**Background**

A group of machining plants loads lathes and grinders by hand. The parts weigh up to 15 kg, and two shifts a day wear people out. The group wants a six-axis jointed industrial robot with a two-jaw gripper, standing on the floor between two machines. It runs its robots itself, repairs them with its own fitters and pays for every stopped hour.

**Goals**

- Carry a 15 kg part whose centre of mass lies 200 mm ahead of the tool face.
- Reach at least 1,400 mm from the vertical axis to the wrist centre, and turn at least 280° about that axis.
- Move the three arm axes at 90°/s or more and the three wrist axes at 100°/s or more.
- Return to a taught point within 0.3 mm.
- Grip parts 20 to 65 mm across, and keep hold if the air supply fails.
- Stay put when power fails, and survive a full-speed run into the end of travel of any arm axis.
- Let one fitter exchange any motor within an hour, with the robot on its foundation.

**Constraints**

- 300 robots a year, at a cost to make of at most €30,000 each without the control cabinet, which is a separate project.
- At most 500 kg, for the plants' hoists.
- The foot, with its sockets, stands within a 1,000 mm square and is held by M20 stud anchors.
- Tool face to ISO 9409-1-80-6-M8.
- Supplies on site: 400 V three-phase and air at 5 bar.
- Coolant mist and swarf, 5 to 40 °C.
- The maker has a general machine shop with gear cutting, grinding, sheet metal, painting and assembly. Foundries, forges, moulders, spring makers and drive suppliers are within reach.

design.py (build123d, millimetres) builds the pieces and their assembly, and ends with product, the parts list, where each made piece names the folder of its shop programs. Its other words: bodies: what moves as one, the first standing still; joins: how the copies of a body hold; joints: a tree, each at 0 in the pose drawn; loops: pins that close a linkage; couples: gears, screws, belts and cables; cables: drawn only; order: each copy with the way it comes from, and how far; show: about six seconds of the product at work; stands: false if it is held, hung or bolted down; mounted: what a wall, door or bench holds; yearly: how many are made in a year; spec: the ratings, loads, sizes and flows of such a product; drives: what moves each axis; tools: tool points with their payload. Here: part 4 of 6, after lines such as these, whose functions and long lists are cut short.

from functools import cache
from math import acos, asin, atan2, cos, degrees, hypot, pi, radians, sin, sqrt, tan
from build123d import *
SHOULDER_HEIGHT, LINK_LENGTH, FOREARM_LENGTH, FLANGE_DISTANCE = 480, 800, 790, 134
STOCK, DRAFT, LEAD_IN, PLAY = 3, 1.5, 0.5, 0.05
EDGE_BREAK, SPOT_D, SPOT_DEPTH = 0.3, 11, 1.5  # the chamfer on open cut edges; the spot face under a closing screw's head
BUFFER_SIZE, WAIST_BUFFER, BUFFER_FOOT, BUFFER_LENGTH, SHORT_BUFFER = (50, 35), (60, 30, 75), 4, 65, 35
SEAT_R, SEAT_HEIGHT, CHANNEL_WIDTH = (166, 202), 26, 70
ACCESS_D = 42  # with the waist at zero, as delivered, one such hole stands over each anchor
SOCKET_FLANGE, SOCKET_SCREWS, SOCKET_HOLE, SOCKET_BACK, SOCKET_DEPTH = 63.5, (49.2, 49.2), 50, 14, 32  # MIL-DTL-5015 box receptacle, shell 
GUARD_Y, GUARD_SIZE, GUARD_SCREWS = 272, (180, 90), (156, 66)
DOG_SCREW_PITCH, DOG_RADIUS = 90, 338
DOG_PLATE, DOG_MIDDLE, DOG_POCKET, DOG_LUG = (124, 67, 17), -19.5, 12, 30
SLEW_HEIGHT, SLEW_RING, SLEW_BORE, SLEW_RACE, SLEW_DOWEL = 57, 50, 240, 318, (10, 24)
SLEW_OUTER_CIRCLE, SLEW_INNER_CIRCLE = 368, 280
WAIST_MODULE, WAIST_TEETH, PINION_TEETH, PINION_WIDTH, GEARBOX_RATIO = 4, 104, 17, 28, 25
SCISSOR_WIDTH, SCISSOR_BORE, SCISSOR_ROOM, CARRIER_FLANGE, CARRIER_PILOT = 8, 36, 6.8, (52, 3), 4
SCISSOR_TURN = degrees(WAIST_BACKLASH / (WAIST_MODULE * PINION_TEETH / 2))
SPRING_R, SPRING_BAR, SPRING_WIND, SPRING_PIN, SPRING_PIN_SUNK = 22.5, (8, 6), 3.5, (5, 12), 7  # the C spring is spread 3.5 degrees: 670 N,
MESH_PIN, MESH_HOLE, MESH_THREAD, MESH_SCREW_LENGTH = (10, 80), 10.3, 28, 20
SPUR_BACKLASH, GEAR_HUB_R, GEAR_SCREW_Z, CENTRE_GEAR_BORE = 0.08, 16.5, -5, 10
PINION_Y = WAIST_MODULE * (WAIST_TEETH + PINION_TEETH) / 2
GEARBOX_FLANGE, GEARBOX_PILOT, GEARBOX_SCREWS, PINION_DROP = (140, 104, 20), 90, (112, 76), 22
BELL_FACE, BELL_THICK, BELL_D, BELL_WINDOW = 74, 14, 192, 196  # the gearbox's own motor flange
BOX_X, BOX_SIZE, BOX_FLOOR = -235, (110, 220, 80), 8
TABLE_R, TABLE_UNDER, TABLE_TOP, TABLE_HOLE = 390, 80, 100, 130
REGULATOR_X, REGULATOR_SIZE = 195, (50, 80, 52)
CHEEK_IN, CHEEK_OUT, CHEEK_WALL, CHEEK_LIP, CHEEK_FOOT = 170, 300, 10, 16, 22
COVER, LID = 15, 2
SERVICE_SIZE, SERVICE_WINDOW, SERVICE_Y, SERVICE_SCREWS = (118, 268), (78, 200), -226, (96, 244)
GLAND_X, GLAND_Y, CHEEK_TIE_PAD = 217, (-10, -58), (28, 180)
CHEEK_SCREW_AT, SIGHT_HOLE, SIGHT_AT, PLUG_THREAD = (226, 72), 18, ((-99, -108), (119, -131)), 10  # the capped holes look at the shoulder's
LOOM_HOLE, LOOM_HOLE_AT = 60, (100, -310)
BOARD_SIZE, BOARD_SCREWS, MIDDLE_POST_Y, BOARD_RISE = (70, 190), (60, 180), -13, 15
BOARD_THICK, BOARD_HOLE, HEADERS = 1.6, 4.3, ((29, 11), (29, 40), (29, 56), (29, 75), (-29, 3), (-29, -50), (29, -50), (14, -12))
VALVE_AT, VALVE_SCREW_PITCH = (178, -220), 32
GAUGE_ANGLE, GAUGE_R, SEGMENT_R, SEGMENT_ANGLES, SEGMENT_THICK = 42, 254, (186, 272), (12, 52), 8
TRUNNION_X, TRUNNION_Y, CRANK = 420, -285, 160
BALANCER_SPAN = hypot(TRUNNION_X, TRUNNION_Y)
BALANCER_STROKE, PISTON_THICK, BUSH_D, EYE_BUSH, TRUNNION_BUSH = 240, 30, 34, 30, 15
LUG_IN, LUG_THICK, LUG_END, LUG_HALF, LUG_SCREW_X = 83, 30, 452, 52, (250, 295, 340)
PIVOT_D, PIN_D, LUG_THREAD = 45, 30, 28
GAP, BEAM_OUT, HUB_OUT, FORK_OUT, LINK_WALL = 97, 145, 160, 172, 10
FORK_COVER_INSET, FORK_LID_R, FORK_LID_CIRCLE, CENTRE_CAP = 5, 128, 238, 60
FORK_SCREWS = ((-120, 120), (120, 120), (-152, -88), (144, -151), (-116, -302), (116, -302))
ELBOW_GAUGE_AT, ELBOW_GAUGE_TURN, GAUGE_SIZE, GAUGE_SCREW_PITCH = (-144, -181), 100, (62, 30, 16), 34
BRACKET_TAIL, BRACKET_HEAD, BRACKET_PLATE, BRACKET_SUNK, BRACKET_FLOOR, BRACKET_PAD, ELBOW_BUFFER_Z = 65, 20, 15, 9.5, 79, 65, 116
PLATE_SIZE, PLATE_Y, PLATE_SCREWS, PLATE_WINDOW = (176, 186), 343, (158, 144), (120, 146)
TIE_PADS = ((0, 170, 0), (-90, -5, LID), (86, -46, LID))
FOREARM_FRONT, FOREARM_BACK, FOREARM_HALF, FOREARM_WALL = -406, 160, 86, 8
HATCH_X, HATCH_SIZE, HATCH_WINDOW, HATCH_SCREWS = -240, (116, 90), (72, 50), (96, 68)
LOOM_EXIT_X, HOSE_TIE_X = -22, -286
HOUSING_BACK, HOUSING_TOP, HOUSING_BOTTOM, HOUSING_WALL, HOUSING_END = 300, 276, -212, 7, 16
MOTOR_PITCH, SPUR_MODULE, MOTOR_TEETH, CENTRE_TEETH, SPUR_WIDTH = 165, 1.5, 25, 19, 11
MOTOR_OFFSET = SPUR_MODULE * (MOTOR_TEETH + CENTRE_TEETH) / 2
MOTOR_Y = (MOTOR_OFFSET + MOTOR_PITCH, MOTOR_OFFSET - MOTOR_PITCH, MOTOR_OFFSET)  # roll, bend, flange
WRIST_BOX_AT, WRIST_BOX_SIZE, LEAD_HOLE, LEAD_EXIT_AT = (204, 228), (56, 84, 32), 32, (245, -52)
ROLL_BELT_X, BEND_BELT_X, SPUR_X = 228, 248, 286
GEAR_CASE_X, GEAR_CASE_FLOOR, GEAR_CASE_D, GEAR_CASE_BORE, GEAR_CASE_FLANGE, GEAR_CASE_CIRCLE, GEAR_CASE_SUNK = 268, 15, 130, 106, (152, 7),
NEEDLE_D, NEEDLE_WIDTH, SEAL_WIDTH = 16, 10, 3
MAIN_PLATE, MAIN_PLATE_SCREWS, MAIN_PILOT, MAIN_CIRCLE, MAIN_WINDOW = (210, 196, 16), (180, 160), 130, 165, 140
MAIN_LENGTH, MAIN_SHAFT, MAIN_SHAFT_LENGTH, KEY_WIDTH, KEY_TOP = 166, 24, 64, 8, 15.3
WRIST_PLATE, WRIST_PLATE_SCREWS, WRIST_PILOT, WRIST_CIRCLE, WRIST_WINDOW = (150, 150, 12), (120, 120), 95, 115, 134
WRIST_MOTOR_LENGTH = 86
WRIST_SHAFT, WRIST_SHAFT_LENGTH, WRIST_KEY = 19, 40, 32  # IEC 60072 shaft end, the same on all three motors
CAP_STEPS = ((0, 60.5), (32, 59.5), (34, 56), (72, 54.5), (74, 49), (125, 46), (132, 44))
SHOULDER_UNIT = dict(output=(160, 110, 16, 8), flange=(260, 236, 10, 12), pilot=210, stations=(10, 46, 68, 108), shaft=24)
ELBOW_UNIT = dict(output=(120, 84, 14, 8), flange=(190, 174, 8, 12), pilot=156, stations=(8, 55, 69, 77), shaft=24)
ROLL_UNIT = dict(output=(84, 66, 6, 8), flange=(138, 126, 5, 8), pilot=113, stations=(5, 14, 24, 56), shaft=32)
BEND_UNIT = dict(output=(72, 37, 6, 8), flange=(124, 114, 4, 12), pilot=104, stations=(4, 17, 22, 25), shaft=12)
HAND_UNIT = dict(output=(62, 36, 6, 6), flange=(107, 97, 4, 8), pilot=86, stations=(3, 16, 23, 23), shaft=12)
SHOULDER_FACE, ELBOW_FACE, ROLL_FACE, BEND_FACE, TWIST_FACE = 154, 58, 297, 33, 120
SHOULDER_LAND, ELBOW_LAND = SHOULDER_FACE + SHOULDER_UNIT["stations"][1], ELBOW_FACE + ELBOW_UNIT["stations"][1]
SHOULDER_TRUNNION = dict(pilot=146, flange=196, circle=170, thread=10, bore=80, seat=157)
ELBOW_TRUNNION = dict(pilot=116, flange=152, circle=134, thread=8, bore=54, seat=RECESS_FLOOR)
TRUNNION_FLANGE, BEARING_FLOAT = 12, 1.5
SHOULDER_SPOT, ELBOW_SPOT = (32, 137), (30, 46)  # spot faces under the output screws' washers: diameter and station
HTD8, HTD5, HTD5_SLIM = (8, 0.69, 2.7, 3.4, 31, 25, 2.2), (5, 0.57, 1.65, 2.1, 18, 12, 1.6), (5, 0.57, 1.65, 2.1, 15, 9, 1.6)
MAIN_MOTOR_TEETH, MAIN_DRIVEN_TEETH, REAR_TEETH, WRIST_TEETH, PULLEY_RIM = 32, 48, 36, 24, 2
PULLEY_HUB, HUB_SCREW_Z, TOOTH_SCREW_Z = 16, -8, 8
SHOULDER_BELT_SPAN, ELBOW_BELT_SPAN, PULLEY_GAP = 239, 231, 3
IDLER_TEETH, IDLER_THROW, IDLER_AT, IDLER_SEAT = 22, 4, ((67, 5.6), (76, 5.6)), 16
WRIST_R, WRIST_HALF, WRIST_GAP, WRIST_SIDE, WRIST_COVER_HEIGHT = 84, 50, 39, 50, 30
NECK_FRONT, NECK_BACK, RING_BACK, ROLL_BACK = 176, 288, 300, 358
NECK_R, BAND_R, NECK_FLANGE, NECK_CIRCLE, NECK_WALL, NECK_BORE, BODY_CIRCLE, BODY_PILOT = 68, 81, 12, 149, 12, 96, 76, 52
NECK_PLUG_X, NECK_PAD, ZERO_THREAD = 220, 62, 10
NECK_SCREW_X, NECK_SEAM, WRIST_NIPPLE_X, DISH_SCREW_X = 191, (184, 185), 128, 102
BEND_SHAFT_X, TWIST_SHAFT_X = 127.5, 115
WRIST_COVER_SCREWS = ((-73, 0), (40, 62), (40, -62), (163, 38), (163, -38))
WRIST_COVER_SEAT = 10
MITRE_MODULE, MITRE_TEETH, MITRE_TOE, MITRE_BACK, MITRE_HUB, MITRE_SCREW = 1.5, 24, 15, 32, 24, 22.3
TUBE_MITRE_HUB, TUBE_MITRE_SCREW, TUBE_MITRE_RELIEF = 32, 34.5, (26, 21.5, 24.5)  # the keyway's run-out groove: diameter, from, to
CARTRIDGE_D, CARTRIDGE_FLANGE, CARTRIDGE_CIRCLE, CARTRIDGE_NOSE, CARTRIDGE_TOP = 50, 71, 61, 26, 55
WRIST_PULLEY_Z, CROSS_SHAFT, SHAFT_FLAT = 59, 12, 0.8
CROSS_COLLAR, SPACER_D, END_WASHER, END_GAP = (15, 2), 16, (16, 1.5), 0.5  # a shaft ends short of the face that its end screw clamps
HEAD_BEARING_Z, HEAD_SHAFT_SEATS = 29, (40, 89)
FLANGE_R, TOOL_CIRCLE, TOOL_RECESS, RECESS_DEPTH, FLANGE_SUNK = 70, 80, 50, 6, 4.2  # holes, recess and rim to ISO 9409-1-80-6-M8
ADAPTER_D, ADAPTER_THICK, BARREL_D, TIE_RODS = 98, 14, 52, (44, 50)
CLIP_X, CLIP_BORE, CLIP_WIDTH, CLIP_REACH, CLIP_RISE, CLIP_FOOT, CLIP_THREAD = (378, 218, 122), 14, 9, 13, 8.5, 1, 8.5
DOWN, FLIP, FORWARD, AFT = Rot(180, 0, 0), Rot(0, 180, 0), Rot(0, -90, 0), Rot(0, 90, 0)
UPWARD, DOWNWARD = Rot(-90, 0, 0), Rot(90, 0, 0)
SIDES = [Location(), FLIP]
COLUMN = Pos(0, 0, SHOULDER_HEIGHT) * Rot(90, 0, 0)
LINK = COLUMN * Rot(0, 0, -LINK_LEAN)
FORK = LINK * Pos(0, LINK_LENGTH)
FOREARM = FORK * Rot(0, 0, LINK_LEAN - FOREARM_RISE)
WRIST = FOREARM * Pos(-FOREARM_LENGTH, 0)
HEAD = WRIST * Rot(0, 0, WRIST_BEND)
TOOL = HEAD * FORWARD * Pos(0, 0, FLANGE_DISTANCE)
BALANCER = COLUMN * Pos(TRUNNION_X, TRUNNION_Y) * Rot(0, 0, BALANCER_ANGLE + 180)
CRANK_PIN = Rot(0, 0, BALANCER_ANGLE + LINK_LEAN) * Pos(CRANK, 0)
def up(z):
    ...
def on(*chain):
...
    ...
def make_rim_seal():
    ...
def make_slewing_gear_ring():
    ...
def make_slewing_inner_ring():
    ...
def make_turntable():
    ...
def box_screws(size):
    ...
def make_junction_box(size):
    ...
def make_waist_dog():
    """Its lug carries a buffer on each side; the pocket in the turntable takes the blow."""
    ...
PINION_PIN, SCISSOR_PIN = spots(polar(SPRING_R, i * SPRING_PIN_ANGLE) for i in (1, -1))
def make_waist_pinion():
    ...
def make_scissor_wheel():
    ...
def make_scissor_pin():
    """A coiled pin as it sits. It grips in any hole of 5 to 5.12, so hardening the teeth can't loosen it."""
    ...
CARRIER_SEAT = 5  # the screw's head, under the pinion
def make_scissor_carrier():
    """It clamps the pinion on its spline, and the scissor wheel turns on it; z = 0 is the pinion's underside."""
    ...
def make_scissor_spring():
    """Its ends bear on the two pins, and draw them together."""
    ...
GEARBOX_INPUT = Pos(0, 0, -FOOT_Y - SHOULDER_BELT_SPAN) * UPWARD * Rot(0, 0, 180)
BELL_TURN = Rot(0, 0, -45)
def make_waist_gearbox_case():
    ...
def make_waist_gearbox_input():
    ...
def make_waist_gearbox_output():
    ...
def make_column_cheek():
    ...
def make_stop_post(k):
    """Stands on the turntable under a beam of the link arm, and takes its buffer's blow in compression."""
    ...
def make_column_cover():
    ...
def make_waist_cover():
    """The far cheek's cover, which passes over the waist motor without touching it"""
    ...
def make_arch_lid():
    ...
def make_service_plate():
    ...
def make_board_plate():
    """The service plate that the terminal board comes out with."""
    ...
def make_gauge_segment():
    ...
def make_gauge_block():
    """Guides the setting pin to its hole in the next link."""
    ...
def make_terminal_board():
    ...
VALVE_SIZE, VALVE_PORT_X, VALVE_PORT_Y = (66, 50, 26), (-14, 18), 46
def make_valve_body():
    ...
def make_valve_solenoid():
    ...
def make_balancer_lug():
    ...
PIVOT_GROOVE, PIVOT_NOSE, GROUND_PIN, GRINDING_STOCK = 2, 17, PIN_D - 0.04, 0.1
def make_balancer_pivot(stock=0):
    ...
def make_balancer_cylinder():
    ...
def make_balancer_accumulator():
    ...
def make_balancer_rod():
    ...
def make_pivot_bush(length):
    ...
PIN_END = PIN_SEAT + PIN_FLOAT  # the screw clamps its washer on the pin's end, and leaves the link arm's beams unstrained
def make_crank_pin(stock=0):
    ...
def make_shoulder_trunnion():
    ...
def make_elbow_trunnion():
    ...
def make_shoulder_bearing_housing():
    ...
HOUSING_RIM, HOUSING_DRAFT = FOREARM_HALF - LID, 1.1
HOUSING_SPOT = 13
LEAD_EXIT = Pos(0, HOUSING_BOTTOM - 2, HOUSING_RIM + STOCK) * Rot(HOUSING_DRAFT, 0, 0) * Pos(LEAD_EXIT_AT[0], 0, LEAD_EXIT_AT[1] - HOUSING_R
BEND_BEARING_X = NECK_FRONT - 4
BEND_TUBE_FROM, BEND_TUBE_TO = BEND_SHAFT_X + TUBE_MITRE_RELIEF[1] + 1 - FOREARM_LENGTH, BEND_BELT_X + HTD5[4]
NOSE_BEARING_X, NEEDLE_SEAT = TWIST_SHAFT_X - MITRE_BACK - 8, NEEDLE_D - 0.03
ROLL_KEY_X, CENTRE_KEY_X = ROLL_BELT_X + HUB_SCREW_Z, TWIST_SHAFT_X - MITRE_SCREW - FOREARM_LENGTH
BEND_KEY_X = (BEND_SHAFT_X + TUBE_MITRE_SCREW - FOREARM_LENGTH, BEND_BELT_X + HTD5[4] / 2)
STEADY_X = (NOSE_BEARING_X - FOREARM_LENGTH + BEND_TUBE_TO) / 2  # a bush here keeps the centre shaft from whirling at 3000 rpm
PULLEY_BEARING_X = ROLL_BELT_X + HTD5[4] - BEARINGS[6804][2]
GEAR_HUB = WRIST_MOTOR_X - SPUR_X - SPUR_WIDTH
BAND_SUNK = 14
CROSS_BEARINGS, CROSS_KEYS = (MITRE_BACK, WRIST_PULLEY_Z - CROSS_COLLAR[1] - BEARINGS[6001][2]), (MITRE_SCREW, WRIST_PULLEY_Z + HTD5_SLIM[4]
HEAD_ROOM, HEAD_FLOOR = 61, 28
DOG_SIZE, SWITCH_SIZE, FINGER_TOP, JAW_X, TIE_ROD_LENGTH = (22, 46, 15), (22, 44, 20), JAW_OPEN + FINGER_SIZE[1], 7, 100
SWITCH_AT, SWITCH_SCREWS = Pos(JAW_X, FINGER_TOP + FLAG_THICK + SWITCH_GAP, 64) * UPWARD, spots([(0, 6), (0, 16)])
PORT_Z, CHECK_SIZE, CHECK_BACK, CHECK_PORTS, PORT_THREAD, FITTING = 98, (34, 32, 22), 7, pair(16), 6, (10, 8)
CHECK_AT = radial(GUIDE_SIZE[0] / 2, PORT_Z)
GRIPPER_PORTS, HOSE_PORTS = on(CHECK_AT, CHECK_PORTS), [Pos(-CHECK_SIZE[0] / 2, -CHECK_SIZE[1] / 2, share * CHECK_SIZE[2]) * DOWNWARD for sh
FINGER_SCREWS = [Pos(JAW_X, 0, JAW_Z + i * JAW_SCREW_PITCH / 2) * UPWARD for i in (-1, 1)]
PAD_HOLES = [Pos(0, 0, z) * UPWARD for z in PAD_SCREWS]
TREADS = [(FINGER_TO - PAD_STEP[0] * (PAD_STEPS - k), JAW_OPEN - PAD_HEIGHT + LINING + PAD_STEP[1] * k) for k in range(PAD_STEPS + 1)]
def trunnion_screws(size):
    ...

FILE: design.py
GEARBOX = Pos(0, PINION_Y, TABLE_TOP)
SCISSOR = GEARBOX * Rot(0, 0, 90) * up(-PINION_DROP - PINION_WIDTH)
PINION, SCISSOR_WHEEL = SCISSOR * Rot(0, 0, -SCISSOR_TURN), SCISSOR * Rot(0, 0, SCISSOR_TURN) * up(-SCISSOR_ROOM - SCISSOR_WIDTH)
GAUGES = [COLUMN * up(CHEEK_IN) * SHOULDER_GAUGE, FORK * up(FORK_OUT) * ELBOW_GAUGE]
GAUGE_SCREWS = on(up(GAUGE_SIZE[2] - 3), pair(GAUGE_SCREW_PITCH))
SERVICE_SEATS = on(COLUMN, SIDES, SERVICE_FACES[::-1])
BOARD = SERVICE_SEATS[0] * FLIP * up(BOARD_RISE)
VALVE_SEAT = COLUMN * Pos(*VALVE_AT, CHEEK_OUT + COVER)
MAIN_SEATS = [COLUMN * Pos(0, -SHOULDER_BELT_SPAN, CHEEK_OUT + COVER), FORK * Pos(0, -ELBOW_BELT_SPAN, FORK_OUT + COVER) * Rot(0, 0, 180)]
WRIST_SEATS = [FOREARM * Pos(HOUSING_BACK, y) * AFT for y in MOTOR_Y]
MAIN_MOTORS, WRIST_MOTORS = [GEARBOX * GEARBOX_INPUT * BELL_TURN * up(BELL_FACE), *on(MAIN_SEATS, up(MAIN_PLATE[2]))], on(WRIST_SEATS, up(WRIST_PLATE[2]))
MAIN_MOTOR_SCREWS = on(up(10.5) * DOWN, bolt_circle(MAIN_CIRCLE, 4, 0))
MAIN_PLUGS = [motor * at * Rot(0, 0, turn) for motor, turns in zip(MAIN_MOTORS, ((90, 90), (45, 20), (45, 20))) for at, turn in zip(motor_sockets(True), turns)]
WRIST_PLUGS = on(WRIST_MOTORS, [at * Rot(0, 0, turn) for at, turn in zip(motor_sockets(False), (205, 205))])
TAILS = on(MAIN_MOTORS, up(MAIN_LENGTH)) + on(WRIST_MOTORS, up(WRIST_MOTOR_LENGTH))
CAP_TOP, CAP_SCREW_HEADS = up(CAP_STEPS[-1][0] - 1), on(CAP_SCREWS, up(CAP_STEPS[0][1] - 0.2))
SHOULDER_DRIVE, ELBOW_DRIVE = COLUMN * up(SHOULDER_FACE), FORK * up(ELBOW_FACE)
SHOULDER_PULLEY_Z, ELBOW_PULLEY_Z = (face - PULLEY_GAP - HTD8[4] for face in (CHEEK_OUT - SHOULDER_FACE, FORK_OUT - ELBOW_FACE))
MOTOR_PULLEYS = on(MAIN_MOTORS[1:], DOWN * up(MAIN_PLATE[2] + COVER + PULLEY_GAP))
DRIVEN_PULLEYS = [SHOULDER_DRIVE * up(SHOULDER_PULLEY_Z), ELBOW_DRIVE * up(ELBOW_PULLEY_Z)]
HUBS = on(MOTOR_PULLEYS + DRIVEN_PULLEYS, up(HTD8[4]))
SHAFTS, ROLL_AXIS, TWIST_AXIS = FOREARM * AFT, WRIST * AFT, HEAD * AFT * DOWN
PULLEY_BEARING = SHAFTS * up(PULLEY_BEARING_X)
MESH_TURN = 90 - 90 / MOTOR_TEETH  # a quarter of a pitch brings the motor's gear into mesh
MOTOR_WHEELS = [motor * Rot(0, 0, turn) * DOWN * up(hub) for motor, turn, hub in zip(WRIST_MOTORS, (0, 0, MESH_TURN), (ROLL_MOTOR_HUB, BEND_MOTOR_HUB, GEAR_HUB))]
BEND_AXIS = SHAFTS * Rot(0, 0, 90)
BEND_PULLEY, GEAR_CASE = BEND_AXIS * up(BEND_TUBE_TO) * DOWN, SHAFTS * Pos(0, MOTOR_OFFSET)
SHOULDER_BUFFERS, BRACKETS = [COLUMN * side * shoulder_stop(k) for k in range(2) for side in POST_SIDES], [FOREARM * elbow_stop(k) for k in range(2)]
ROLL_DRIVE, BEND_DRIVE, TWIST_DRIVE = ROLL_AXIS * up(ROLL_FACE), WRIST * FLIP * up(BEND_FACE), TWIST_AXIS * up(TWIST_FACE) * DOWN
WRIST_COVERS = on(WRIST, [Location(), DOWN], up(WRIST_SIDE))
CROSS_AXES, CROSS_SEATS = [*on(WRIST, CARTRIDGES[:2]), HEAD], [up(z) for z in CROSS_BEARINGS]
NOSE_BEARING, HEAD_BEARINGS = ROLL_AXIS * up(NOSE_BEARING_X), [TWIST_AXIS * up(z) for z in HEAD_SHAFT_SEATS]
MITRES, TUBE_MITRE = [*CROSS_AXES, ROLL_AXIS * up(TWIST_SHAFT_X) * DOWN, TWIST_AXIS], BEND_AXIS * up(BEND_SHAFT_X - FOREARM_LENGTH)
RIM_IN, RIM_OUT = up(WRIST_PULLEY_Z), up(WRIST_PULLEY_Z + HTD5_SLIM[4]) * DOWN
WRIST_PULLEYS = [CROSS_AXES[0] * RIM_IN, CROSS_AXES[1] * RIM_OUT, HEAD * RIM_IN, WRIST * FLIP * RIM_OUT]
MITRE_SET, PULLEY_SET, MOTOR_SET = on_key(CROSS_SHAFT, MITRE_SCREW, 5), on_key(CROSS_SHAFT, TOOTH_SCREW_Z, 8), on_key(WRIST_SHAFT, -MOTOR_SCREW_Z, 6)
CROSS_BODIES, CROSS_END = dict(zip(("bend cross", "twist cross", "head cross"), CROSS_AXES)), up(MITRE_TOE) * DOWN
CROSS_SHAFT_KEYS = [on_key(CROSS_SHAFT, z) for z in CROSS_KEYS]
SHOULDER_WASHERS, ELBOW_WASHERS = on(LINK * up(SHOULDER_SPOT[1]), output_holes(SHOULDER_UNIT), DOWN), on(FOREARM * up(ELBOW_SPOT[1]), output_holes(ELBOW_UNIT), DOWN)
BEND_WASHERS = on(HEAD * FLIP * up(HEAD_FLOOR), output_holes(BEND_UNIT), DOWN)
JAWS, LININGS = [TOOL, TOOL * Rot(0, 0, 180)], [Pos(0, y, z) * DOWNWARD for z, y in TREADS]
CLIPS = {"forearm": ROLL_AXIS * BAND_CLIP, "wrist": ROLL_AXIS * NECK_CLIP, "flange": HEAD * FORWARD * FLANGE_CLIP}

# Each piece's copies, by the body that carries them
PLACES = {
    # Base and waist
    "Base": {"base": on(Location())},
    "Slewing gear ring": {"base": on(up(SEAT_HEIGHT))},
    "Slewing inner ring": {"column": on(up(SEAT_HEIGHT))},
    "Gear ring screw": {"base": on(up(SEAT_HEIGHT + SLEW_RING - 13), bolt_circle(SLEW_OUTER_CIRCLE, 12))},
    "Gear ring dowel": {"base": on(up(SEAT_HEIGHT - SLEW_DOWEL[1] / 2) * RING_DOWEL)},
    "Power socket": {"base": on(SOCKETS[0])},
    "Signal socket": {"base": on(SOCKETS[2])},
    "Socket screw": {"base": on(SOCKETS[::2], up(3), corners(SOCKET_SCREWS))},
    "Air inlet": {"base": on(SOCKETS[1])},
    "Trunk guard": {"base": on(Pos(0, GUARD_Y, SEAT_HEIGHT))},
    "Guard screw": {"base": on(up(SEAT_HEIGHT + LID), GUARD_POSTS)},
    "Rim seal": {"base": on(Location())},
    "Earth washer": {"base": on(EARTH_STUDS[0]), "column": on(EARTH_STUDS[1])},
    "Earth screw": {"base": on(EARTH_STUDS[0] * up(1.6)), "column": on(EARTH_STUDS[1] * up(1.6))},
    "Turntable": {"column": on(Location())},
    "Turntable screw": {"column": on(up(TABLE_TOP), bolt_circle(SLEW_INNER_CIRCLE, 12))},
    "Access cap": {"column": on(up(TABLE_TOP), ANCHORS)},
    "Cable entry": {"column": on(up(TABLE_TOP))},
    "Grease nipple": {"column": on(up(TABLE_TOP), [RACE_NIPPLE, MESH_NIPPLE]), "wrist": on(WRIST * WRIST_NIPPLE)},
    "Blanking screw": {"column": BLANKING_SCREWS},
    "Waist dog": {"column": on(DOG)},
    "Dog screw": {"column": on(DOG * up(TABLE_TOP - TABLE_UNDER - DOG_POCKET), pair(DOG_SCREW_PITCH))},
    "Waist buffer": {"column": on(DOG, DOG_BUFFERS)},
    "Buffer screw": {"column": on(on(DOG, DOG_BUFFERS) + SHOULDER_BUFFERS, up(BUFFER_FOOT)), "forearm": on(BRACKETS, BRACKET_SEAT, up(BUFFER_FOOT))},
    "Waist gearbox case": {"column": on(GEARBOX)},
    "Waist gearbox input": {"waist rotor": on(GEARBOX * GEARBOX_INPUT * BELL_TURN)},
    "Waist gearbox output": {"waist pinion": on(GEARBOX * Rot(0, 0, 90 - SCISSOR_TURN))},
    "Gearbox washer": {"column": on(GEARBOX * up(GEARBOX_FLANGE[2]), corners(GEARBOX_SCREWS))},
    "Gearbox screw": {"column": on(GEARBOX * up(GEARBOX_FLANGE[2] + 2.5), corners(GEARBOX_SCREWS))},
    "Waist motor screw": {"column": on(MAIN_MOTORS[0] * up(-BELL_THICK) * DOWN, bolt_circle(MAIN_CIRCLE, 4, 0))},
    "Mesh pin": {"column": on(MESH_SCREW * up(PINION_Y + GEARBOX_PILOT / 2))},
    "Mesh screw": {"column": on(MESH_SCREW * up(PINION_Y + GEARBOX_PILOT / 2 + MESH_PIN[1] + MESH_SCREW_LENGTH))},
    "Waist pinion": {"waist pinion": on(PINION)},
    "Scissor wheel": {"waist pinion": on(SCISSOR_WHEEL)},
    "Scissor pin": {"waist pinion": [PINION * PINION_PIN * up(SPRING_PIN_SUNK) * DOWN, SCISSOR_WHEEL * SCISSOR_PIN * up(SCISSOR_WIDTH - SPRING_PIN_SUNK)]},
    "Scissor spring": {"waist pinion": on(SCISSOR * up(SPRING_BAR[1] / 2 - SCISSOR_ROOM))},
    "Scissor carrier": {"waist pinion": on(PINION)},
    "Distribution box": {"column": on(Pos(BOX_X, 0, TABLE_TOP))},
    "Pressure regulator": {"column": on(Pos(REGULATOR_X, 0, TABLE_TOP))},
    "Box screw": {"column": on(Pos(BOX_X, 0, TABLE_TOP + BOX_FLOOR), box_screws(BOX_SIZE)) + on(Pos(REGULATOR_X, 0, TABLE_TOP + BOX_FLOOR), box_screws(REGULATOR_SIZE))},
    # Column
    "Column cheek": {"column": on(COLUMN, SIDES)},
    "Foot screw": {"column": on(COLUMN, SIDES, FOOT_SCREWS, up(TABLE_TOP - TABLE_UNDER - 9))},
    "Foot dowel": {"column": on(COLUMN, SIDES, FOOT_DOWELS, up(-18))},
    "Column cover": {"column": on(COLUMN * up(CHEEK_OUT))},
    "Waist cover": {"column": on(COLUMN * FLIP * up(CHEEK_OUT))},
    "Cover screw": {"column": on(COLUMN, SIDES, up(CHEEK_OUT + COVER - 5), ARCH_SCREWS), "link": on(FORK, SIDES, up(FORK_OUT + COVER - 5), spots(FORK_SCREWS))},
    "Sight cap": {"column": on(COLUMN * Pos(*SIGHT_AT[0], CHEEK_OUT + COVER)), "link": on(FORK * Pos(*SIGHT_AT[1], FORK_OUT + COVER))},
    "Arch lid": {"column": on(COLUMN, SIDES, up(CHEEK_OUT + COVER))},
    "Arch lid screw": {"column": on(COLUMN, SIDES, up(CHEEK_OUT + COVER + LID), ARCH_LID_SCREWS)},
    "Service plate": {"column": on(SERVICE_SEATS[1:])},
    "Board plate": {"column": on(SERVICE_SEATS[0])},
    "Service plate screw": {"column": on(SERVICE_SEATS, up(LID), corners(SERVICE_SCREWS))},
    "Lifting eye": {"column": on(COLUMN, SIDES, EYE)},
    "Cable gland": {"column": on(COLUMN, SIDES, CHEEK_GLANDS), "link": on(LINK, LINK_GLANDS)},
    "Loom grommet": {"column": on(COLUMN, SIDES, Pos(*LOOM_HOLE_AT, CHEEK_IN) * DOWN)},
    "Gauge segment": {"column": on(COLUMN * up(CHEEK_IN - SEGMENT_THICK))},
    "Segment screw": {"column": on(COLUMN * up(CHEEK_IN - SEGMENT_THICK + 5), SEGMENT_SCREWS, DOWN)},
    "Gauge block": {"column": on(GAUGES[0]), "link": on(GAUGES[1])},
    "Gauge screw": {"column": on(GAUGES[0], GAUGE_SCREWS), "link": on(GAUGES[1], GAUGE_SCREWS)},
    "Stop post": {"column": on(COLUMN, POST_SIDES)},
    "Rear stop post": {"column": on(COLUMN, POST_SIDES)},
    "Stop post screw": {"column": on(COLUMN, POST_SIDES, post_screws(0) + post_screws(1), up(TABLE_TOP - TABLE_UNDER - 9))},
    "Shoulder buffer": {"column": SHOULDER_BUFFERS},
    "Board post": {"column": on(BOARD * up(-BOARD_RISE), BOARD_POSTS)},
    "Board post screw": {"column": on(SERVICE_SEATS[0] * up(LID), BOARD_POSTS)},
    "Terminal board": {"column": on(BOARD)},
    "Board screw": {"column": on(BOARD * up(BOARD_THICK), BOARD_POSTS)},
    "Valve body": {"column": on(VALVE_SEAT)},
    "Valve solenoid": {"column": on(VALVE_SEAT, pair(VALVE_SIZE[0] + 36))},
    "Valve screw": {"column": on(VALVE_SEAT * up(VALVE_SIZE[2]), VALVE_SCREWS)},
    # Counterbalance
    "Balancer lug": {"column": on(COLUMN, LUGS)},
    "Lug screw": {"column": on(COLUMN, LUGS, LUG_SCREWS, up(TABLE_TOP - TABLE_UNDER - 9))},
    "Balancer pivot": {"column": on(COLUMN * Pos(TRUNNION_X, TRUNNION_Y), SIDES, up(LUG_IN))},
    "Pivot set screw": {"column": on(COLUMN, LUGS, LUG_SET_SCREW, up(PIVOT_D / 2 - 0.02 - PIVOT_GROOVE + 25))},
    "Balancer cylinder": {"balancer": on(BALANCER)},
    "Balancer accumulator": {"balancer": on(BALANCER * FORWARD)},
    "Balancer rod": {"balancer rod": on(BALANCER)},
    "Eye bush": {"balancer rod": on(BALANCER * Pos(BALANCER_SPAN - CRANK, 0, -EYE_BUSH / 2))},
    "Trunnion bush": {"balancer": on(BALANCER, SIDES, up(LUG_IN - 1 - TRUNNION_BUSH))},
    "Crank pin": {"link": on(LINK * CRANK_PIN)},
    "Crank washer": {"link": on(LINK * CRANK_PIN * DOWN * up(PIN_END))},
    "Crank screw": {"link": on(LINK * CRANK_PIN * DOWN * up(PIN_END + 3))},
    # Motors
    "Main motor plate": {"column": on(MAIN_SEATS[0]), "link": on(MAIN_SEATS[1])},
    "Main plate washer": {"column": on(MAIN_MOTORS[1], corners(MAIN_PLATE_SCREWS)), "link": on(MAIN_MOTORS[2], corners(MAIN_PLATE_SCREWS))},
    "Main plate screw": {"column": on(MAIN_MOTORS[1], up(2), corners(MAIN_PLATE_SCREWS)), "link": on(MAIN_MOTORS[2], up(2), corners(MAIN_PLATE_SCREWS))},
    "Main motor screw": {"column": on(MAIN_SEATS[0], MAIN_MOTOR_SCREWS), "link": on(MAIN_SEATS[1], MAIN_MOTOR_SCREWS)},
    "Main motor stator": {"column": on(MAIN_MOTORS[:2]), "link": on(MAIN_MOTORS[2])},
    "Main motor shield": {"column": on(MAIN_MOTORS[:2]), "link": on(MAIN_MOTORS[2])},
    "Main motor rotor": {"waist rotor": on(MAIN_MOTORS[0]), "shoulder rotor": on(MAIN_MOTORS[1]), "elbow rotor": on(MAIN_MOTORS[2])},
    "Main motor brake": {"column": on(TAILS[:2]), "link": on(TAILS[2])},
    "Main motor resolver": {"column": on(TAILS[:2]), "link": on(TAILS[2])},
    "Main motor plug": {"column": on(MAIN_PLUGS[:4]), "link": on(MAIN_PLUGS[4:])},
    "Wrist motor plate": {"forearm": on(WRIST_SEATS)},
    "Wrist plate washer": {"forearm": on(WRIST_MOTORS, corners(WRIST_PLATE_SCREWS))},
    "Wrist plate screw": {"forearm": on(WRIST_MOTORS, up(1.6), corners(WRIST_PLATE_SCREWS))},
    "Wrist motor screw": {"forearm": on(WRIST_SEATS, up(6.5) * DOWN, bolt_circle(WRIST_CIRCLE, 4, 0))},
    "Wrist motor stator": {"forearm": on(WRIST_MOTORS)},
    "Wrist motor rotor": {"roll rotor": on(WRIST_MOTORS[0]), "bend rotor": on(WRIST_MOTORS[1])},
    "Twist motor rotor": {"twist rotor": on(WRIST_MOTORS[2] * Rot(0, 0, MESH_TURN))},
    "Wrist motor brake": {"forearm": on(TAILS[3:])},
    "Wrist motor resolver": {"forearm": on(TAILS[3:])},
    "Wrist motor plug": {"forearm": on(WRIST_PLUGS)},
    "Main motor cap": {"column": on(TAILS[:2]), "link": on(TAILS[2])},
    "Wrist motor cap": {"forearm": on(TAILS[3:])},
    "Cap lid": {"column": on(TAILS[:2], CAP_TOP), "link": on(TAILS[2], CAP_TOP), "forearm": on(TAILS[3:], CAP_TOP)},
    "Cap screw": {"column": on(TAILS[:2], CAP_SCREW_HEADS), "link": on(TAILS[2], CAP_SCREW_HEADS), "forearm": on(TAILS[3:], CAP_SCREW_HEADS)},
    # Shoulder and elbow drives
    "Main motor pulley": {"shoulder rotor": on(MOTOR_PULLEYS[0]), "elbow rotor": on(MOTOR_PULLEYS[1])},
    "Main driven pulley": {"shoulder input": on(DRIVEN_PULLEYS[0]), "elbow input": on(DRIVEN_PULLEYS[1])},
    "Hub washer": {"shoulder rotor": on(HUBS[0]), "elbow rotor": on(HUBS[1]), "shoulder input": on(HUBS[2]), "elbow input": on(HUBS[3])},
    "Hub screw": {"waist pinion": on(PINION * DOWN * up(CARRIER_SEAT)), "shoulder rotor": on(HUBS[0] * up(3)), "elbow rotor": on(HUBS[1] * up(3)),
                  "shoulder input": on(HUBS[2] * up(3)), "elbow input": on(HUBS[3] * up(3))},
    "Shoulder belt": {"column": on(DRIVEN_PULLEYS[0] * Rot(0, 0, -90))},
    "Elbow belt": {"link": on(DRIVEN_PULLEYS[1] * Rot(0, 0, -90))},
    "Shoulder reducer case": {"column": on(SHOULDER_DRIVE)},
    "Shoulder flexspline": {"link": on(LINK * up(SHOULDER_FACE))},
    "Shoulder wave generator": {"shoulder input": on(SHOULDER_DRIVE)},
    "Shoulder case screw": {"column": on(SHOULDER_DRIVE * up(SHOULDER_UNIT["stations"][2]), flange_holes(SHOULDER_UNIT))},
    "Shoulder output washer": {"link": SHOULDER_WASHERS},
    "Shoulder output screw": {"link": on(SHOULDER_WASHERS, up(3))},
    "Shoulder trunnion": {"link": on(LINK * FLIP)},
    "Shoulder trunnion screw": {"link": on(LINK * FLIP, trunnion_screws(SHOULDER_TRUNNION))},
    "Shoulder bearing housing": {"column": on(COLUMN * FLIP * up(SHOULDER_LAND))},
    "Shoulder housing screw": {"column": on(COLUMN * FLIP * up(SHOULDER_LAND + TRUNNION_FLANGE), flange_holes(SHOULDER_UNIT))},
    "Shoulder bearing outer": {"column": on(COLUMN * FLIP * up(SHOULDER_LAND - 8))},
    "Shoulder bearing inner": {"link": on(COLUMN * FLIP * up(SHOULDER_LAND - 8))},
    "Elbow reducer case": {"link": on(ELBOW_DRIVE)},
    "Elbow flexspline": {"forearm": on(FOREARM * up(ELBOW_FACE))},
    "Elbow wave generator": {"elbow input": on(ELBOW_DRIVE)},
    "Elbow case screw": {"link": on(ELBOW_DRIVE * up(ELBOW_UNIT["stations"][2]), flange_holes(ELBOW_UNIT))},
    "Elbow output washer": {"forearm": ELBOW_WASHERS},
    "Elbow output screw": {"forearm": on(ELBOW_WASHERS, up(2.5))},
    "Elbow trunnion": {"forearm": on(FOREARM * FLIP)},
    "Elbow trunnion screw": {"forearm": on(FOREARM * FLIP, trunnion_screws(ELBOW_TRUNNION))},
    "Elbow bearing housing": {"link": on(FORK * FLIP * up(ELBOW_LAND))},
    "Elbow housing screw": {"link": on(FORK * FLIP * up(ELBOW_LAND + TRUNNION_FLANGE), flange_holes(ELBOW_UNIT))},
    "Elbow bearing outer": {"link": on(FORK * FLIP * up(ELBOW_LAND - 8))},
    "Elbow bearing inner": {"forearm": on(FORK * FLIP * up(ELBOW_LAND - 8))},
    # Link arm
    "Link arm": {"link": on(LINK)},
    "Elbow drive cover": {"link": on(FORK * up(FORK_OUT))},
    "Elbow far cover": {"link": on(FORK * FLIP * up(FORK_OUT))},
    "Fork lid": {"link": on(FORK, SIDES, up(FORK_OUT + COVER))},

    "Fork lid screw": {"link": on(FORK, SIDES, up(FORK_OUT + COVER + LID), bolt_circle(FORK_LID_CIRCLE, 4))},
    "Centre cap": {"link": on(FORK, SIDES, up(FORK_OUT + COVER + LID))},
    "Link plate": {"link": on(LINK, SIDES, Pos(0, PLATE_Y, BEAM_OUT))},
    "Link plate screw": {"link": on(LINK, SIDES, Pos(0, PLATE_Y, BEAM_OUT + LID), corners(PLATE_SCREWS))},
    "Tie pad": {"link": on(FORK * up(FORK_OUT + COVER), [Pos(*at) for at in TIE_PADS]), "forearm": on(FOREARM * forearm_edge(HOSE_TIE_X, 1) * Rot(-DRAFT, 0, 0) * Pos(0, 18)),
                "column": on(SERVICE_SEATS[0] * Pos(*CHEEK_TIE_PAD))},
    # Forearm
    "Forearm": {"forearm": on(FOREARM)},
    "Forearm grommet": {"forearm": on(FOREARM * forearm_edge(LOOM_EXIT_X, 1))},
    "Forearm hatch": {"forearm": on(FOREARM * HATCH)},
    "Hatch screw": {"forearm": on(FOREARM * HATCH * up(LID), corners(HATCH_SCREWS))},
    "Screw plug": {"forearm": on(FOREARM, FOREARM_PLUGS), "wrist": on(ROLL_AXIS * radial(NECK_PAD, NECK_PLUG_X))},
    "Closing screw": {"column": on(COLUMN, SIDES, CHEEK_SCREW), "link": on(LINK * LINK_SCREW * up(-SPOT_DEPTH)), "forearm": on(FOREARM, FOREARM_SCREWS),
                      "wrist": on(WRIST * WRIST_VENT * up(-SPOT_DEPTH)), "head": on(HEAD * DISH_SCREW)},
    "Motor housing": {"forearm": on(FOREARM)},
    "Housing screw": {"forearm": on(FOREARM * Pos(FOREARM_BACK + HOUSING_SPOT, 0), HOUSING_SCREWS)},
    "Housing dowel": {"forearm": on(FOREARM, HOUSING_DOWELS, up(-14))},
    "Housing lid": {"forearm": on(FOREARM * up(HOUSING_RIM))},
    "Housing lid screw": {"forearm": on(FOREARM * up(FOREARM_HALF), HOUSING_LID_SCREWS)},
    "Wrist box": {"forearm": on(FOREARM * WRIST_BOX)},
    "Wrist box screw": {"forearm": on(FOREARM * WRIST_BOX * up(BOX_FLOOR), box_screws(WRIST_BOX_SIZE))},
    "Lead grommet": {"forearm": on(FOREARM * LEAD_EXIT)},
    "Stop bracket": {"forearm": BRACKETS},
    "Bracket screw": {"forearm": on(BRACKETS, up(BRACKET_FLOOR + BRACKET_PLATE - BRACKET_SUNK), BRACKET_SCREWS)},
    "Elbow buffer": {"forearm": on(BRACKETS, BRACKET_SEAT)},
    "Roll tube": {"roll input": on(SHAFTS)},
    "Bend tube": {"bend tube": on(BEND_AXIS)},
    "Rear bend tube": {"bend tube": on(BEND_AXIS)},
    "Centre shaft": {"centre shaft": on(SHAFTS)},
    "Roll tube bearing outer": {"forearm": on(SHAFTS * up(FOREARM_BACK))},
    "Roll tube bearing inner": {"roll input": on(SHAFTS * up(FOREARM_BACK))},
    "Pulley bearing outer": {"roll input": on(PULLEY_BEARING)},
    "Pulley bearing inner": {"bend tube": on(PULLEY_BEARING)},
    "Needle bearing": {"forearm": on(SHAFTS * up(GEAR_CASE_X + GEAR_CASE_FLOOR - NEEDLE_WIDTH))},
    "Shaft seal": {"bend tube": on(SHAFTS * up(BEND_TUBE_FROM)), "forearm": on(SHAFTS * up(GEAR_CASE_X + 1.5))},
    "Steady bush": {"bend tube": on(SHAFTS * up(STEADY_X))},
    "Roll pulley": {"roll input": on(SHAFTS * up(ROLL_BELT_X))},
    "Bend pulley": {"bend tube": on(BEND_PULLEY)},
    "Wrist motor pulley": {"roll rotor": on(MOTOR_WHEELS[0])},
    "Bend motor pulley": {"bend rotor": on(MOTOR_WHEELS[1])},
    "Pulley flange": {"bend rotor": on(MOTOR_WHEELS[1] * up(HTD5[4]))},
    "Pulley flange screw": {"bend rotor": on(MOTOR_WHEELS[1] * up(HTD5[4] + LID), PULLEY_FLANGE_SCREWS)},
    "Parallel key": {"bend cross": on(CROSS_AXES[0], CROSS_SHAFT_KEYS), "twist cross": on(CROSS_AXES[1], CROSS_SHAFT_KEYS), "head cross": on(CROSS_AXES[2], CROSS_SHAFT_KEYS),
                     "centre shaft": on(SHAFTS * on_key(CROSS_SHAFT, CENTRE_KEY_X)), "twist input": on(TWIST_AXIS * CROSS_SHAFT_KEYS[0]),
                     "bend tube": [BEND_AXIS * on_key(20, x) for x in BEND_KEY_X], "roll input": on(SHAFTS * on_key(30, ROLL_KEY_X))},
    "Rear set screw": {"roll rotor": on(WRIST_MOTORS[0] * MOTOR_SET), "bend rotor": on(WRIST_MOTORS[1] * MOTOR_SET),
                       "roll input": on(SHAFTS * on_key(30, ROLL_KEY_X, 6)), "bend tube": on(BEND_PULLEY * on_key(20, TOOTH_SCREW_Z, 6))},
    "Roll belt": {"forearm": on(SHAFTS * up(ROLL_BELT_X) * Rot(0, 0, 90))},
    "Bend belt": {"forearm": on(SHAFTS * up(BEND_BELT_X) * Rot(0, 0, -90))},
    "Gear case": {"forearm": on(GEAR_CASE)},
    "Gear case screw": {"forearm": on(GEAR_CASE * up(HOUSING_BACK - GEAR_CASE_SUNK), bolt_circle(GEAR_CASE_CIRCLE, 4))},
    "Motor gear": {"twist rotor": on(MOTOR_WHEELS[2])},
    "Gear set screw": {"twist rotor": on(MOTOR_WHEELS[2] * on_key(WRIST_SHAFT, GEAR_SCREW_Z, 4))},
    "Centre gear": {"centre shaft": on(SHAFTS * up(SPUR_X))},
    "Gear washer": {"centre shaft": [SHAFTS * up(SPUR_X + SPUR_WIDTH), NOSE_BEARING * DOWN]},
    "Gear screw": {"centre shaft": on([SHAFTS * up(SPUR_X + SPUR_WIDTH), NOSE_BEARING * DOWN], up(1.5))},
    # Roll joint
    "Rear band": {"forearm": on(ROLL_AXIS)},
    "Rear band screw": {"forearm": on(ROLL_AXIS * up(ROLL_BACK + BAND_SUNK), BAND_SCREWS, DOWN)},
    "Roll housing": {"forearm": on(ROLL_AXIS)},
    "Roll reducer case": {"forearm": on(ROLL_DRIVE)},
    "Roll flexspline": {"wrist": on(ROLL_DRIVE)},
    "Roll wave generator": {"roll input": on(ROLL_DRIVE)},
    "Roll case screw": {"forearm": on(ROLL_DRIVE * up(ROLL_UNIT["stations"][1]), flange_holes(ROLL_UNIT), DOWN)},
    "Front band": {"wrist": on(ROLL_AXIS)},
    "Front band screw": {"wrist": on(ROLL_AXIS * up(NECK_BACK - 4), output_holes(ROLL_UNIT), DOWN)},
    "Zero screw": {"forearm": on(ROLL_AXIS, ZERO_SCREWS[0]), "wrist": on(ROLL_AXIS, [*ZERO_SCREWS[1], radial(NECK_R, NECK_SCREW_X)])},
    # Wrist
    "Wrist neck": {"wrist": on(ROLL_AXIS)},
    "Neck screw": {"wrist": on(ROLL_AXIS * up(NECK_BACK - NECK_FLANGE), bolt_circle(NECK_CIRCLE, 8, 0), DOWN)},
    "Neck bearing outer": {"wrist": on(ROLL_AXIS * up(BEND_BEARING_X))},
    "Neck bearing inner": {"bend tube": on(ROLL_AXIS * up(BEND_BEARING_X))},
    "Wrist body": {"wrist": on(WRIST)},
    "Wrist body screw": {"wrist": on(ROLL_AXIS * up(NECK_FRONT + NECK_WALL), bolt_circle(BODY_CIRCLE, 4))},
    "Wrist cover": {"wrist": on(WRIST_COVERS)},
    "Wrist cover screw": {"wrist": on(WRIST_COVERS, up(WRIST_COVER_SEAT), spots(WRIST_COVER_SCREWS))},
    "Cartridge": {"wrist": on(WRIST, CARTRIDGES)},
    "Cartridge screw": {"wrist": on(WRIST, CARTRIDGES, up(CARTRIDGE_TOP), bolt_circle(CARTRIDGE_CIRCLE, 4))},
    "Shaft bearing outer": {"wrist": on([*on(CROSS_AXES, CROSS_SEATS), NOSE_BEARING]), "head": on(HEAD_BEARINGS)},
    "Shaft bearing inner": {"bend cross": on(CROSS_AXES[0], CROSS_SEATS), "twist cross": on(CROSS_AXES[1], CROSS_SEATS), "head cross": on(CROSS_AXES[2], CROSS_SEATS),
                            "centre shaft": on(NOSE_BEARING), "twist input": on(HEAD_BEARINGS)},
    "Cross shaft": {body: on(axis) for body, axis in CROSS_BODIES.items()},
    "Bearing spacer": {body: on(axis) for body, axis in CROSS_BODIES.items()},
    "Cross shaft washer": {body: on(axis * CROSS_END) for body, axis in CROSS_BODIES.items()},
    "Cross shaft screw": {body: on(axis * CROSS_END * up(END_WASHER[1])) for body, axis in CROSS_BODIES.items()},
    "Mitre gear": {"bend cross": on(MITRES[0]), "twist cross": on(MITRES[1]), "head cross": on(MITRES[2]), "centre shaft": on(MITRES[3]), "twist input": on(MITRES[4])},
    "Tube mitre gear": {"bend tube": on(TUBE_MITRE)},
    "Mitre set screw": {"bend cross": on(MITRES[0] * MITRE_SET), "twist cross": on(MITRES[1] * MITRE_SET), "head cross": on(MITRES[2] * MITRE_SET),
                        "centre shaft": on(MITRES[3] * MITRE_SET), "twist input": on(MITRES[4] * MITRE_SET), "bend tube": on(TUBE_MITRE * on_key(20, TUBE_MITRE_SCREW, 5))},
    "Wrist pulley": {"bend cross": on(WRIST_PULLEYS[0]), "twist cross": on(WRIST_PULLEYS[1]), "head cross": on(WRIST_PULLEYS[2]), "bend input": on(WRIST_PULLEYS[3])},
    "Pulley set screw": {"bend cross": on(WRIST_PULLEYS[0] * PULLEY_SET), "twist cross": on(WRIST_PULLEYS[1] * PULLEY_SET),
                         "head cross": on(WRIST_PULLEYS[2] * PULLEY_SET), "bend input": on(WRIST_PULLEYS[3] * PULLEY_SET)},
    "Bend side belt": {"wrist": on(WRIST * DOWN * up(WRIST_PULLEY_Z))},
    "Twist side belt": {"wrist": on(WRIST * up(WRIST_PULLEY_Z))},
    "Belt idler": {"wrist": on(WRIST, IDLERS)},
    "Idler screw": {"wrist": on(WRIST, IDLERS, up(IDLER_SEAT))},
    "Bend reducer case": {"wrist": on(BEND_DRIVE)},
    "Bend flexspline": {"head": on(HEAD * FLIP * up(BEND_FACE))},
    "Bend wave generator": {"bend input": on(BEND_DRIVE)},
    "Bend case screw": {"wrist": on(BEND_DRIVE * up(BEND_UNIT["stations"][2]), flange_holes(BEND_UNIT))},
    "Bend output washer": {"head": BEND_WASHERS},
    "Bend output screw": {"head": on(BEND_WASHERS, up(1.6))},
    "Wrist head": {"head": on(HEAD)},
    "Grease plug": {"head": on(HEAD * HEAD_PLUG)},
    "Head bearing outer": {"head": on(HEAD * up(HEAD_BEARING_Z))},
    "Head bearing inner": {"wrist": on(HEAD * up(HEAD_BEARING_Z))},
    "Head shaft": {"twist input": on(TWIST_AXIS)},
    "Twist reducer case": {"head": on(TWIST_DRIVE)},
    "Twist flexspline": {"flange": on(TWIST_DRIVE)},
    "Twist wave generator": {"twist input": on(TWIST_DRIVE)},
    "Twist case screw": {"head": on(TWIST_DRIVE * up(HAND_UNIT["stations"][1]), flange_holes(HAND_UNIT), DOWN)},
    "Tool flange": {"flange": on(HEAD * FORWARD)},
    "Flange screw": {"flange": on(TOOL * up(-RECESS_DEPTH - FLANGE_SUNK), output_holes(HAND_UNIT))},
    # Gripper
    "Tool dowel": {"flange": on(TOOL * TOOL_DOWEL * up(-14))},
    "Gripper adapter": {"flange": on(TOOL)},
    "Adapter screw": {"flange": on(TOOL * up(ADAPTER_THICK), TOOL_SCREWS)},
    "Gripper body": {"flange": on(TOOL)},
    "Gripper upper jaw": {"upper jaw": on(JAWS[0])},
    "Gripper lower jaw": {"lower jaw": on(JAWS[1])},
    "Check valve": {"flange": on(TOOL * CHECK_AT)},
    "Banjo bolt": {"flange": on(TOOL, GRIPPER_PORTS, up(CHECK_SIZE[2]))},
    "Hose clip": {body: on(at) for body, at in CLIPS.items()},
    "Clip screw": {body: on(at * up(CLIP_FOOT)) for body, at in CLIPS.items()},
    "Tie screw": {"flange": on(TOOL * up(TIE_ROD_LENGTH + 2), corners(TIE_RODS))},
    "Finger": {"upper jaw": on(JAWS[0]), "lower jaw": on(JAWS[1])},
    "Finger pad": {"upper jaw": on(JAWS[0]), "lower jaw": on(JAWS[1])},
    "Pad lining": {"upper jaw": on(JAWS[0], LININGS[0]), "lower jaw": on(JAWS[1], LININGS[0])},
    "Step lining": {"upper jaw": on(JAWS[0], LININGS[1:]), "lower jaw": on(JAWS[1], LININGS[1:])},
    "Pad screw": {"upper jaw": on(JAWS[0], PAD_HOLES, up(FINGER_TOP - 4)), "lower jaw": on(JAWS[1], PAD_HOLES, up(FINGER_TOP - 4))},
    "Switch dog": {"upper jaw": on(TOOL)},
    "Upper finger screw": {"upper jaw": on(JAWS[0], FINGER_SCREWS, up(FINGER_TOP + DOG_SIZE[2] - 6))},
    "Lower finger screw": {"lower jaw": on(JAWS[1], FINGER_SCREWS, up(FINGER_TOP))},
    "Jaw switch": {"flange": on(TOOL * SWITCH_AT)},
    "Switch screw": {"flange": on(TOOL * SWITCH_AT * up(SWITCH_SIZE[2] - 3), SWITCH_SCREWS)},
}


def where(piece):
    return [at for places in PLACES[piece].values() for at in places]


if __name__ == "__main__":
    assembly = Compound(children=[
        *[at * make_base() for at in where("Base")],  # Base
        *[at * make_slewing_gear_ring() for at in where("Slewing gear ring")],  # Slewing gear ring
        *[at * make_slewing_inner_ring() for at in where("Slewing inner ring")],  # Slewing inner ring
        *[at * make_cap_screw(12, 50) for at in where("Gear ring screw")],  # Gear ring screw
        *[at * make_dowel(*SLEW_DOWEL) for at in where("Gear ring dowel")],  # Gear ring dowel
        *[at * make_socket() for at in where("Power socket")],  # Power socket
        *[at * make_socket() for at in where("Signal socket")],  # Signal socket
        *[at * make_cap_screw(4, 12) for at in where("Socket screw")],  # Socket screw
        *[at * make_air_inlet() for at in where("Air inlet")],  # Air inlet
        *[at * make_trunk_guard() for at in where("Trunk guard")],  # Trunk guard
        *[at * make_button_screw(5, 10) for at in where("Guard screw")],  # Guard screw
        *[at * make_rim_seal() for at in where("Rim seal")],  # Rim seal
        *[at * make_washer(6.4, 12, 1.6) for at in where("Earth washer")],  # Earth washer
        *[at * make_cap_screw(6, 8) for at in where("Earth screw")],  # Earth screw
        *[at * make_turntable() for at in where("Turntable")],  # Turntable
        *[at * make_cap_screw(12, 40) for at in where("Turntable screw")],  # Turntable screw
        *[at * make_hole_cap(ACCESS_D, TABLE_TOP - TABLE_UNDER, 2) for at in where("Access cap")],  # Access cap
        *[at * make_cable_entry() for at in where("Cable entry")],  # Cable entry
        *[at * make_grease_nipple() for at in where("Grease nipple")],  # Grease nipple
        *[at * make_set_screw(8, 8) for at in where("Blanking screw")],  # Blanking screw
        *[at * make_waist_dog() for at in where("Waist dog")],  # Waist dog
        *[at * make_cap_screw(16, 25) for at in where("Dog screw")],  # Dog screw
        *[at * make_buffer(WAIST_BUFFER[2], WAIST_BUFFER) for at in where("Waist buffer")],  # Waist buffer
        *[at * make_cap_screw(8, 16) for at in where("Buffer screw")],  # Buffer screw
        *[at * make_waist_gearbox_case() for at in where("Waist gearbox case")],  # Waist gearbox case
        *[at * make_waist_gearbox_input() for at in where("Waist gearbox input")],  # Waist gearbox input
        *[at * make_waist_gearbox_output() for at in where("Waist gearbox output")],  # Waist gearbox output
        *[at * make_washer(13, 20, 2.5) for at in where("Gearbox washer")],  # Gearbox washer
        *[at * make_cap_screw(12, 40) for at in where("Gearbox screw")],  # Gearbox screw
        *[at * make_cap_screw(10, 30) for at in where("Waist motor screw")],  # Waist motor screw
        *[at * make_dowel(*MESH_PIN) for at in where("Mesh pin")],  # Mesh pin
        *[at * make_set_screw(12, MESH_SCREW_LENGTH) for at in where("Mesh screw")],  # Mesh screw
        *[at * make_waist_pinion() for at in where("Waist pinion")],  # Waist pinion
        *[at * make_scissor_wheel() for at in where("Scissor wheel")],  # Scissor wheel
        *[at * make_scissor_pin() for at in where("Scissor pin")],  # Scissor pin
        *[at * make_scissor_spring() for at in where("Scissor spring")],  # Scissor spring
        *[at * make_scissor_carrier() for at in where("Scissor carrier")],  # Scissor carrier
        *[at * make_junction_box(BOX_SIZE) for at in where("Distribution box")],  # Distribution box
        *[at * make_junction_box(REGULATOR_SIZE) for at in where("Pressure regulator")],  # Pressure regulator
        *[at * make_cap_screw(5, 16) for at in where("Box screw")],  # Box screw
        *[at * make_column_cheek() for at in where("Column cheek")],  # Column cheek
        *[at * make_cap_screw(12, 30) for at in where("Foot screw")],  # Foot screw
        *[at * make_dowel(FOOT_DOWEL_D, 36) for at in where("Foot dowel")],  # Foot dowel
        *[at * make_column_cover() for at in where("Column cover")],  # Column cover
        *[at * make_waist_cover() for at in where("Waist cover")],  # Waist cover
        *[at * make_cap_screw(10, 25) for at in where("Cover screw")],  # Cover screw
        *[at * make_hole_cap(SIGHT_HOLE, COVER, 3) for at in where("Sight cap")],  # Sight cap
        *[at * make_arch_lid() for at in where("Arch lid")],  # Arch lid
        *[at * make_button_screw(5, 10) for at in where("Arch lid screw")],  # Arch lid screw
        *[at * make_service_plate() for at in where("Service plate")],  # Service plate
        *[at * make_board_plate() for at in where("Board plate")],  # Board plate
        *[at * make_button_screw(5, 10) for at in where("Service plate screw")],  # Service plate screw
        *[at * make_lifting_eye() for at in where("Lifting eye")],  # Lifting eye
        *[at * make_gland() for at in where("Cable gland")],  # Cable gland
        *[at * make_grommet(CHEEK_WALL) for at in where("Loom grommet")],  # Loom grommet
        *[at * make_gauge_segment() for at in where("Gauge segment")],  # Gauge segment
        *[at * make_cap_screw(5, 12) for at in where("Segment screw")],  # Segment screw
        *[at * make_gauge_block() for at in where("Gauge block")],  # Gauge block
        *[at * make_cap_screw(6, 20) for at in where("Gauge screw")],  # Gauge screw
        *[at * make_stop_post(0) for at in where("Stop post")],  # Stop post
        *[at * make_stop_post(1) for at in where("Rear stop post")],  # Rear stop post
        *[at * make_cap_screw(12, 35) for at in where("Stop post screw")],  # Stop post screw
        *[at * make_buffer(BUFFER_LENGTH) for at in where("Shoulder buffer")],  # Shoulder buffer
        *[at * make_board_post() for at in where("Board post")],  # Board post
        *[at * make_button_screw(4, 8) for at in where("Board post screw")],  # Board post screw
        *[at * make_terminal_board() for at in where("Terminal board")],  # Terminal board
        *[at * make_cap_screw(4, 8) for at in where("Board screw")],  # Board screw
        *[at * make_valve_body() for at in where("Valve body")],  # Valve body
        *[at * make_valve_solenoid() for at in where("Valve solenoid")],  # Valve solenoid
        *[at * make_cap_screw(4, 35) for at in where("Valve screw")],  # Valve screw
        *[at * make_balancer_lug() for at in where("Balancer lug")],  # Balancer lug
        *[at * make_cap_screw(12, 35) for at in where("Lug screw")],  # Lug screw
        *[at * make_balancer_pivot() for at in where("Balancer pivot")],  # Balancer pivot
        *[at * make_set_screw(8, 25) for at in where("Pivot set screw")],  # Pivot set screw
        *[at * make_balancer_cylinder() for at in where("Balancer cylinder")],  # Balancer cylinder
        *[at * make_balancer_accumulator() for at in where("Balancer accumulator")],  # Balancer accumulator
        *[at * make_balancer_rod() for at in where("Balancer rod")],  # Balancer rod
        *[at * make_pivot_bush(EYE_BUSH) for at in where("Eye bush")],  # Eye bush
        *[at * make_pivot_bush(TRUNNION_BUSH) for at in where("Trunnion bush")],  # Trunnion bush
        *[at * make_crank_pin() for at in where("Crank pin")],  # Crank pin
        *[at * make_washer(10.5, 38, 3) for at in where("Crank washer")],  # Crank washer
        *[at * make_cap_screw(10, 20) for at in where("Crank screw")],  # Crank screw
        *[at * make_main_motor_plate() for at in where("Main motor plate")],  # Main motor plate
        *[at * make_washer(10.5, 20, 2) for at in where("Main plate washer")],  # Main plate washer
        *[at * make_cap_screw(10, 30) for at in where("Main plate screw")],  # Main plate screw
        *[at * make_cap_screw(10, 20) for at in where("Main motor screw")],  # Main motor screw
        *[at * make_main_motor_stator() for at in where("Main motor stator")],  # Main motor stator
        *[at * make_main_motor_shield() for at in where("Main motor shield")],  # Main motor shield
        *[at * make_main_motor_rotor() for at in where("Main motor rotor")],  # Main motor rotor
        *[at * make_motor_brake() for at in where("Main motor brake")],  # Main motor brake
        *[at * make_motor_resolver() for at in where("Main motor resolver")],  # Main motor resolver
        *[at * make_motor_plug(16) for at in where("Main motor plug")],  # Main motor plug
        *[at * make_wrist_motor_plate() for at in where("Wrist motor plate")],  # Wrist motor plate
        *[at * make_washer(8.4, 16, 1.6) for at in where("Wrist plate washer")],  # Wrist plate washer
        *[at * make_cap_screw(8, 25) for at in where("Wrist plate screw")],  # Wrist plate screw
        *[at * make_cap_screw(6, 16) for at in where("Wrist motor screw")],  # Wrist motor screw
        *[at * make_wrist_motor_stator() for at in where("Wrist motor stator")],  # Wrist motor stator
        *[at * make_wrist_motor_rotor() for at in where("Wrist motor rotor")],  # Wrist motor rotor
        *[at * make_wrist_motor_rotor() for at in where("Twist motor rotor")],  # Twist motor rotor
        *[at * make_motor_brake() for at in where("Wrist motor brake")],  # Wrist motor brake
        *[at * make_motor_resolver() for at in where("Wrist motor resolver")],  # Wrist motor resolver
        *[at * make_motor_plug(12) for at in where("Wrist motor plug")],  # Wrist motor plug
        *[at * make_motor_cap() for at in where("Main motor cap")],  # Main motor cap
        *[at * make_motor_cap() for at in where("Wrist motor cap")],  # Wrist motor cap
        *[at * make_cap_lid() for at in where("Cap lid")],  # Cap lid
        *[at * make_button_screw(4, 12) for at in where("Cap screw")],  # Cap screw
        *[at * make_main_motor_pulley() for at in where("Main motor pulley")],  # Main motor pulley
        *[at * make_main_driven_pulley() for at in where("Main driven pulley")],  # Main driven pulley
        *[at * make_washer(8.4, 36, 3) for at in where("Hub washer")],  # Hub washer
        *[at * make_cap_screw(8, 20) for at in where("Hub screw")],  # Hub screw
        *[at * make_belt(HTD8, MAIN_DRIVEN_TEETH, MAIN_MOTOR_TEETH, SHOULDER_BELT_SPAN) for at in where("Shoulder belt")],  # Shoulder belt
        *[at * make_belt(HTD8, MAIN_DRIVEN_TEETH, MAIN_MOTOR_TEETH, ELBOW_BELT_SPAN) for at in where("Elbow belt")],  # Elbow belt
        *[at * make_reducer_case(SHOULDER_UNIT) for at in where("Shoulder reducer case")],  # Shoulder reducer case
        *[at * make_reducer_output(SHOULDER_UNIT) for at in where("Shoulder flexspline")],  # Shoulder flexspline
        *[at * make_main_wave_generator(SHOULDER_UNIT, SHOULDER_PULLEY_Z) for at in where("Shoulder wave generator")],  # Shoulder wave generator
        *[at * make_cap_screw(10, 45) for at in where("Shoulder case screw")],  # Shoulder case screw
        *[at * make_washer(17, 30, 3) for at in where("Shoulder output washer")],  # Shoulder output washer
        *[at * make_cap_screw(16, 45) for at in where("Shoulder output screw")],  # Shoulder output screw
        *[at * make_shoulder_trunnion() for at in where("Shoulder trunnion")],  # Shoulder trunnion
        *[at * make_cap_screw(10, 30) for at in where("Shoulder trunnion screw")],  # Shoulder trunnion screw
        *[at * make_shoulder_bearing_housing() for at in where("Shoulder bearing housing")],  # Shoulder bearing housing
        *[at * make_cap_screw(10, 35) for at in where("Shoulder housing screw")],  # Shoulder housing screw
        *[at * make_floating_ring(6020, True) for at in where("Shoulder bearing outer")],  # Shoulder bearing outer
        *[at * make_floating_ring(6020, False) for at in where("Shoulder bearing inner")],  # Shoulder bearing inner
        *[at * make_reducer_case(ELBOW_UNIT) for at in where("Elbow reducer case")],  # Elbow reducer case
        *[at * make_reducer_output(ELBOW_UNIT) for at in where("Elbow flexspline")],  # Elbow flexspline
        *[at * make_main_wave_generator(ELBOW_UNIT, ELBOW_PULLEY_Z) for at in where("Elbow wave generator")],  # Elbow wave generator
        *[at * make_cap_screw(8, 30) for at in where("Elbow case screw")],  # Elbow case screw
        *[at * make_washer(15, 28, 2.5) for at in where("Elbow output washer")],  # Elbow output washer
        *[at * make_cap_screw(14, 35) for at in where("Elbow output screw")],  # Elbow output screw
        *[at * make_elbow_trunnion() for at in where("Elbow trunnion")],  # Elbow trunnion
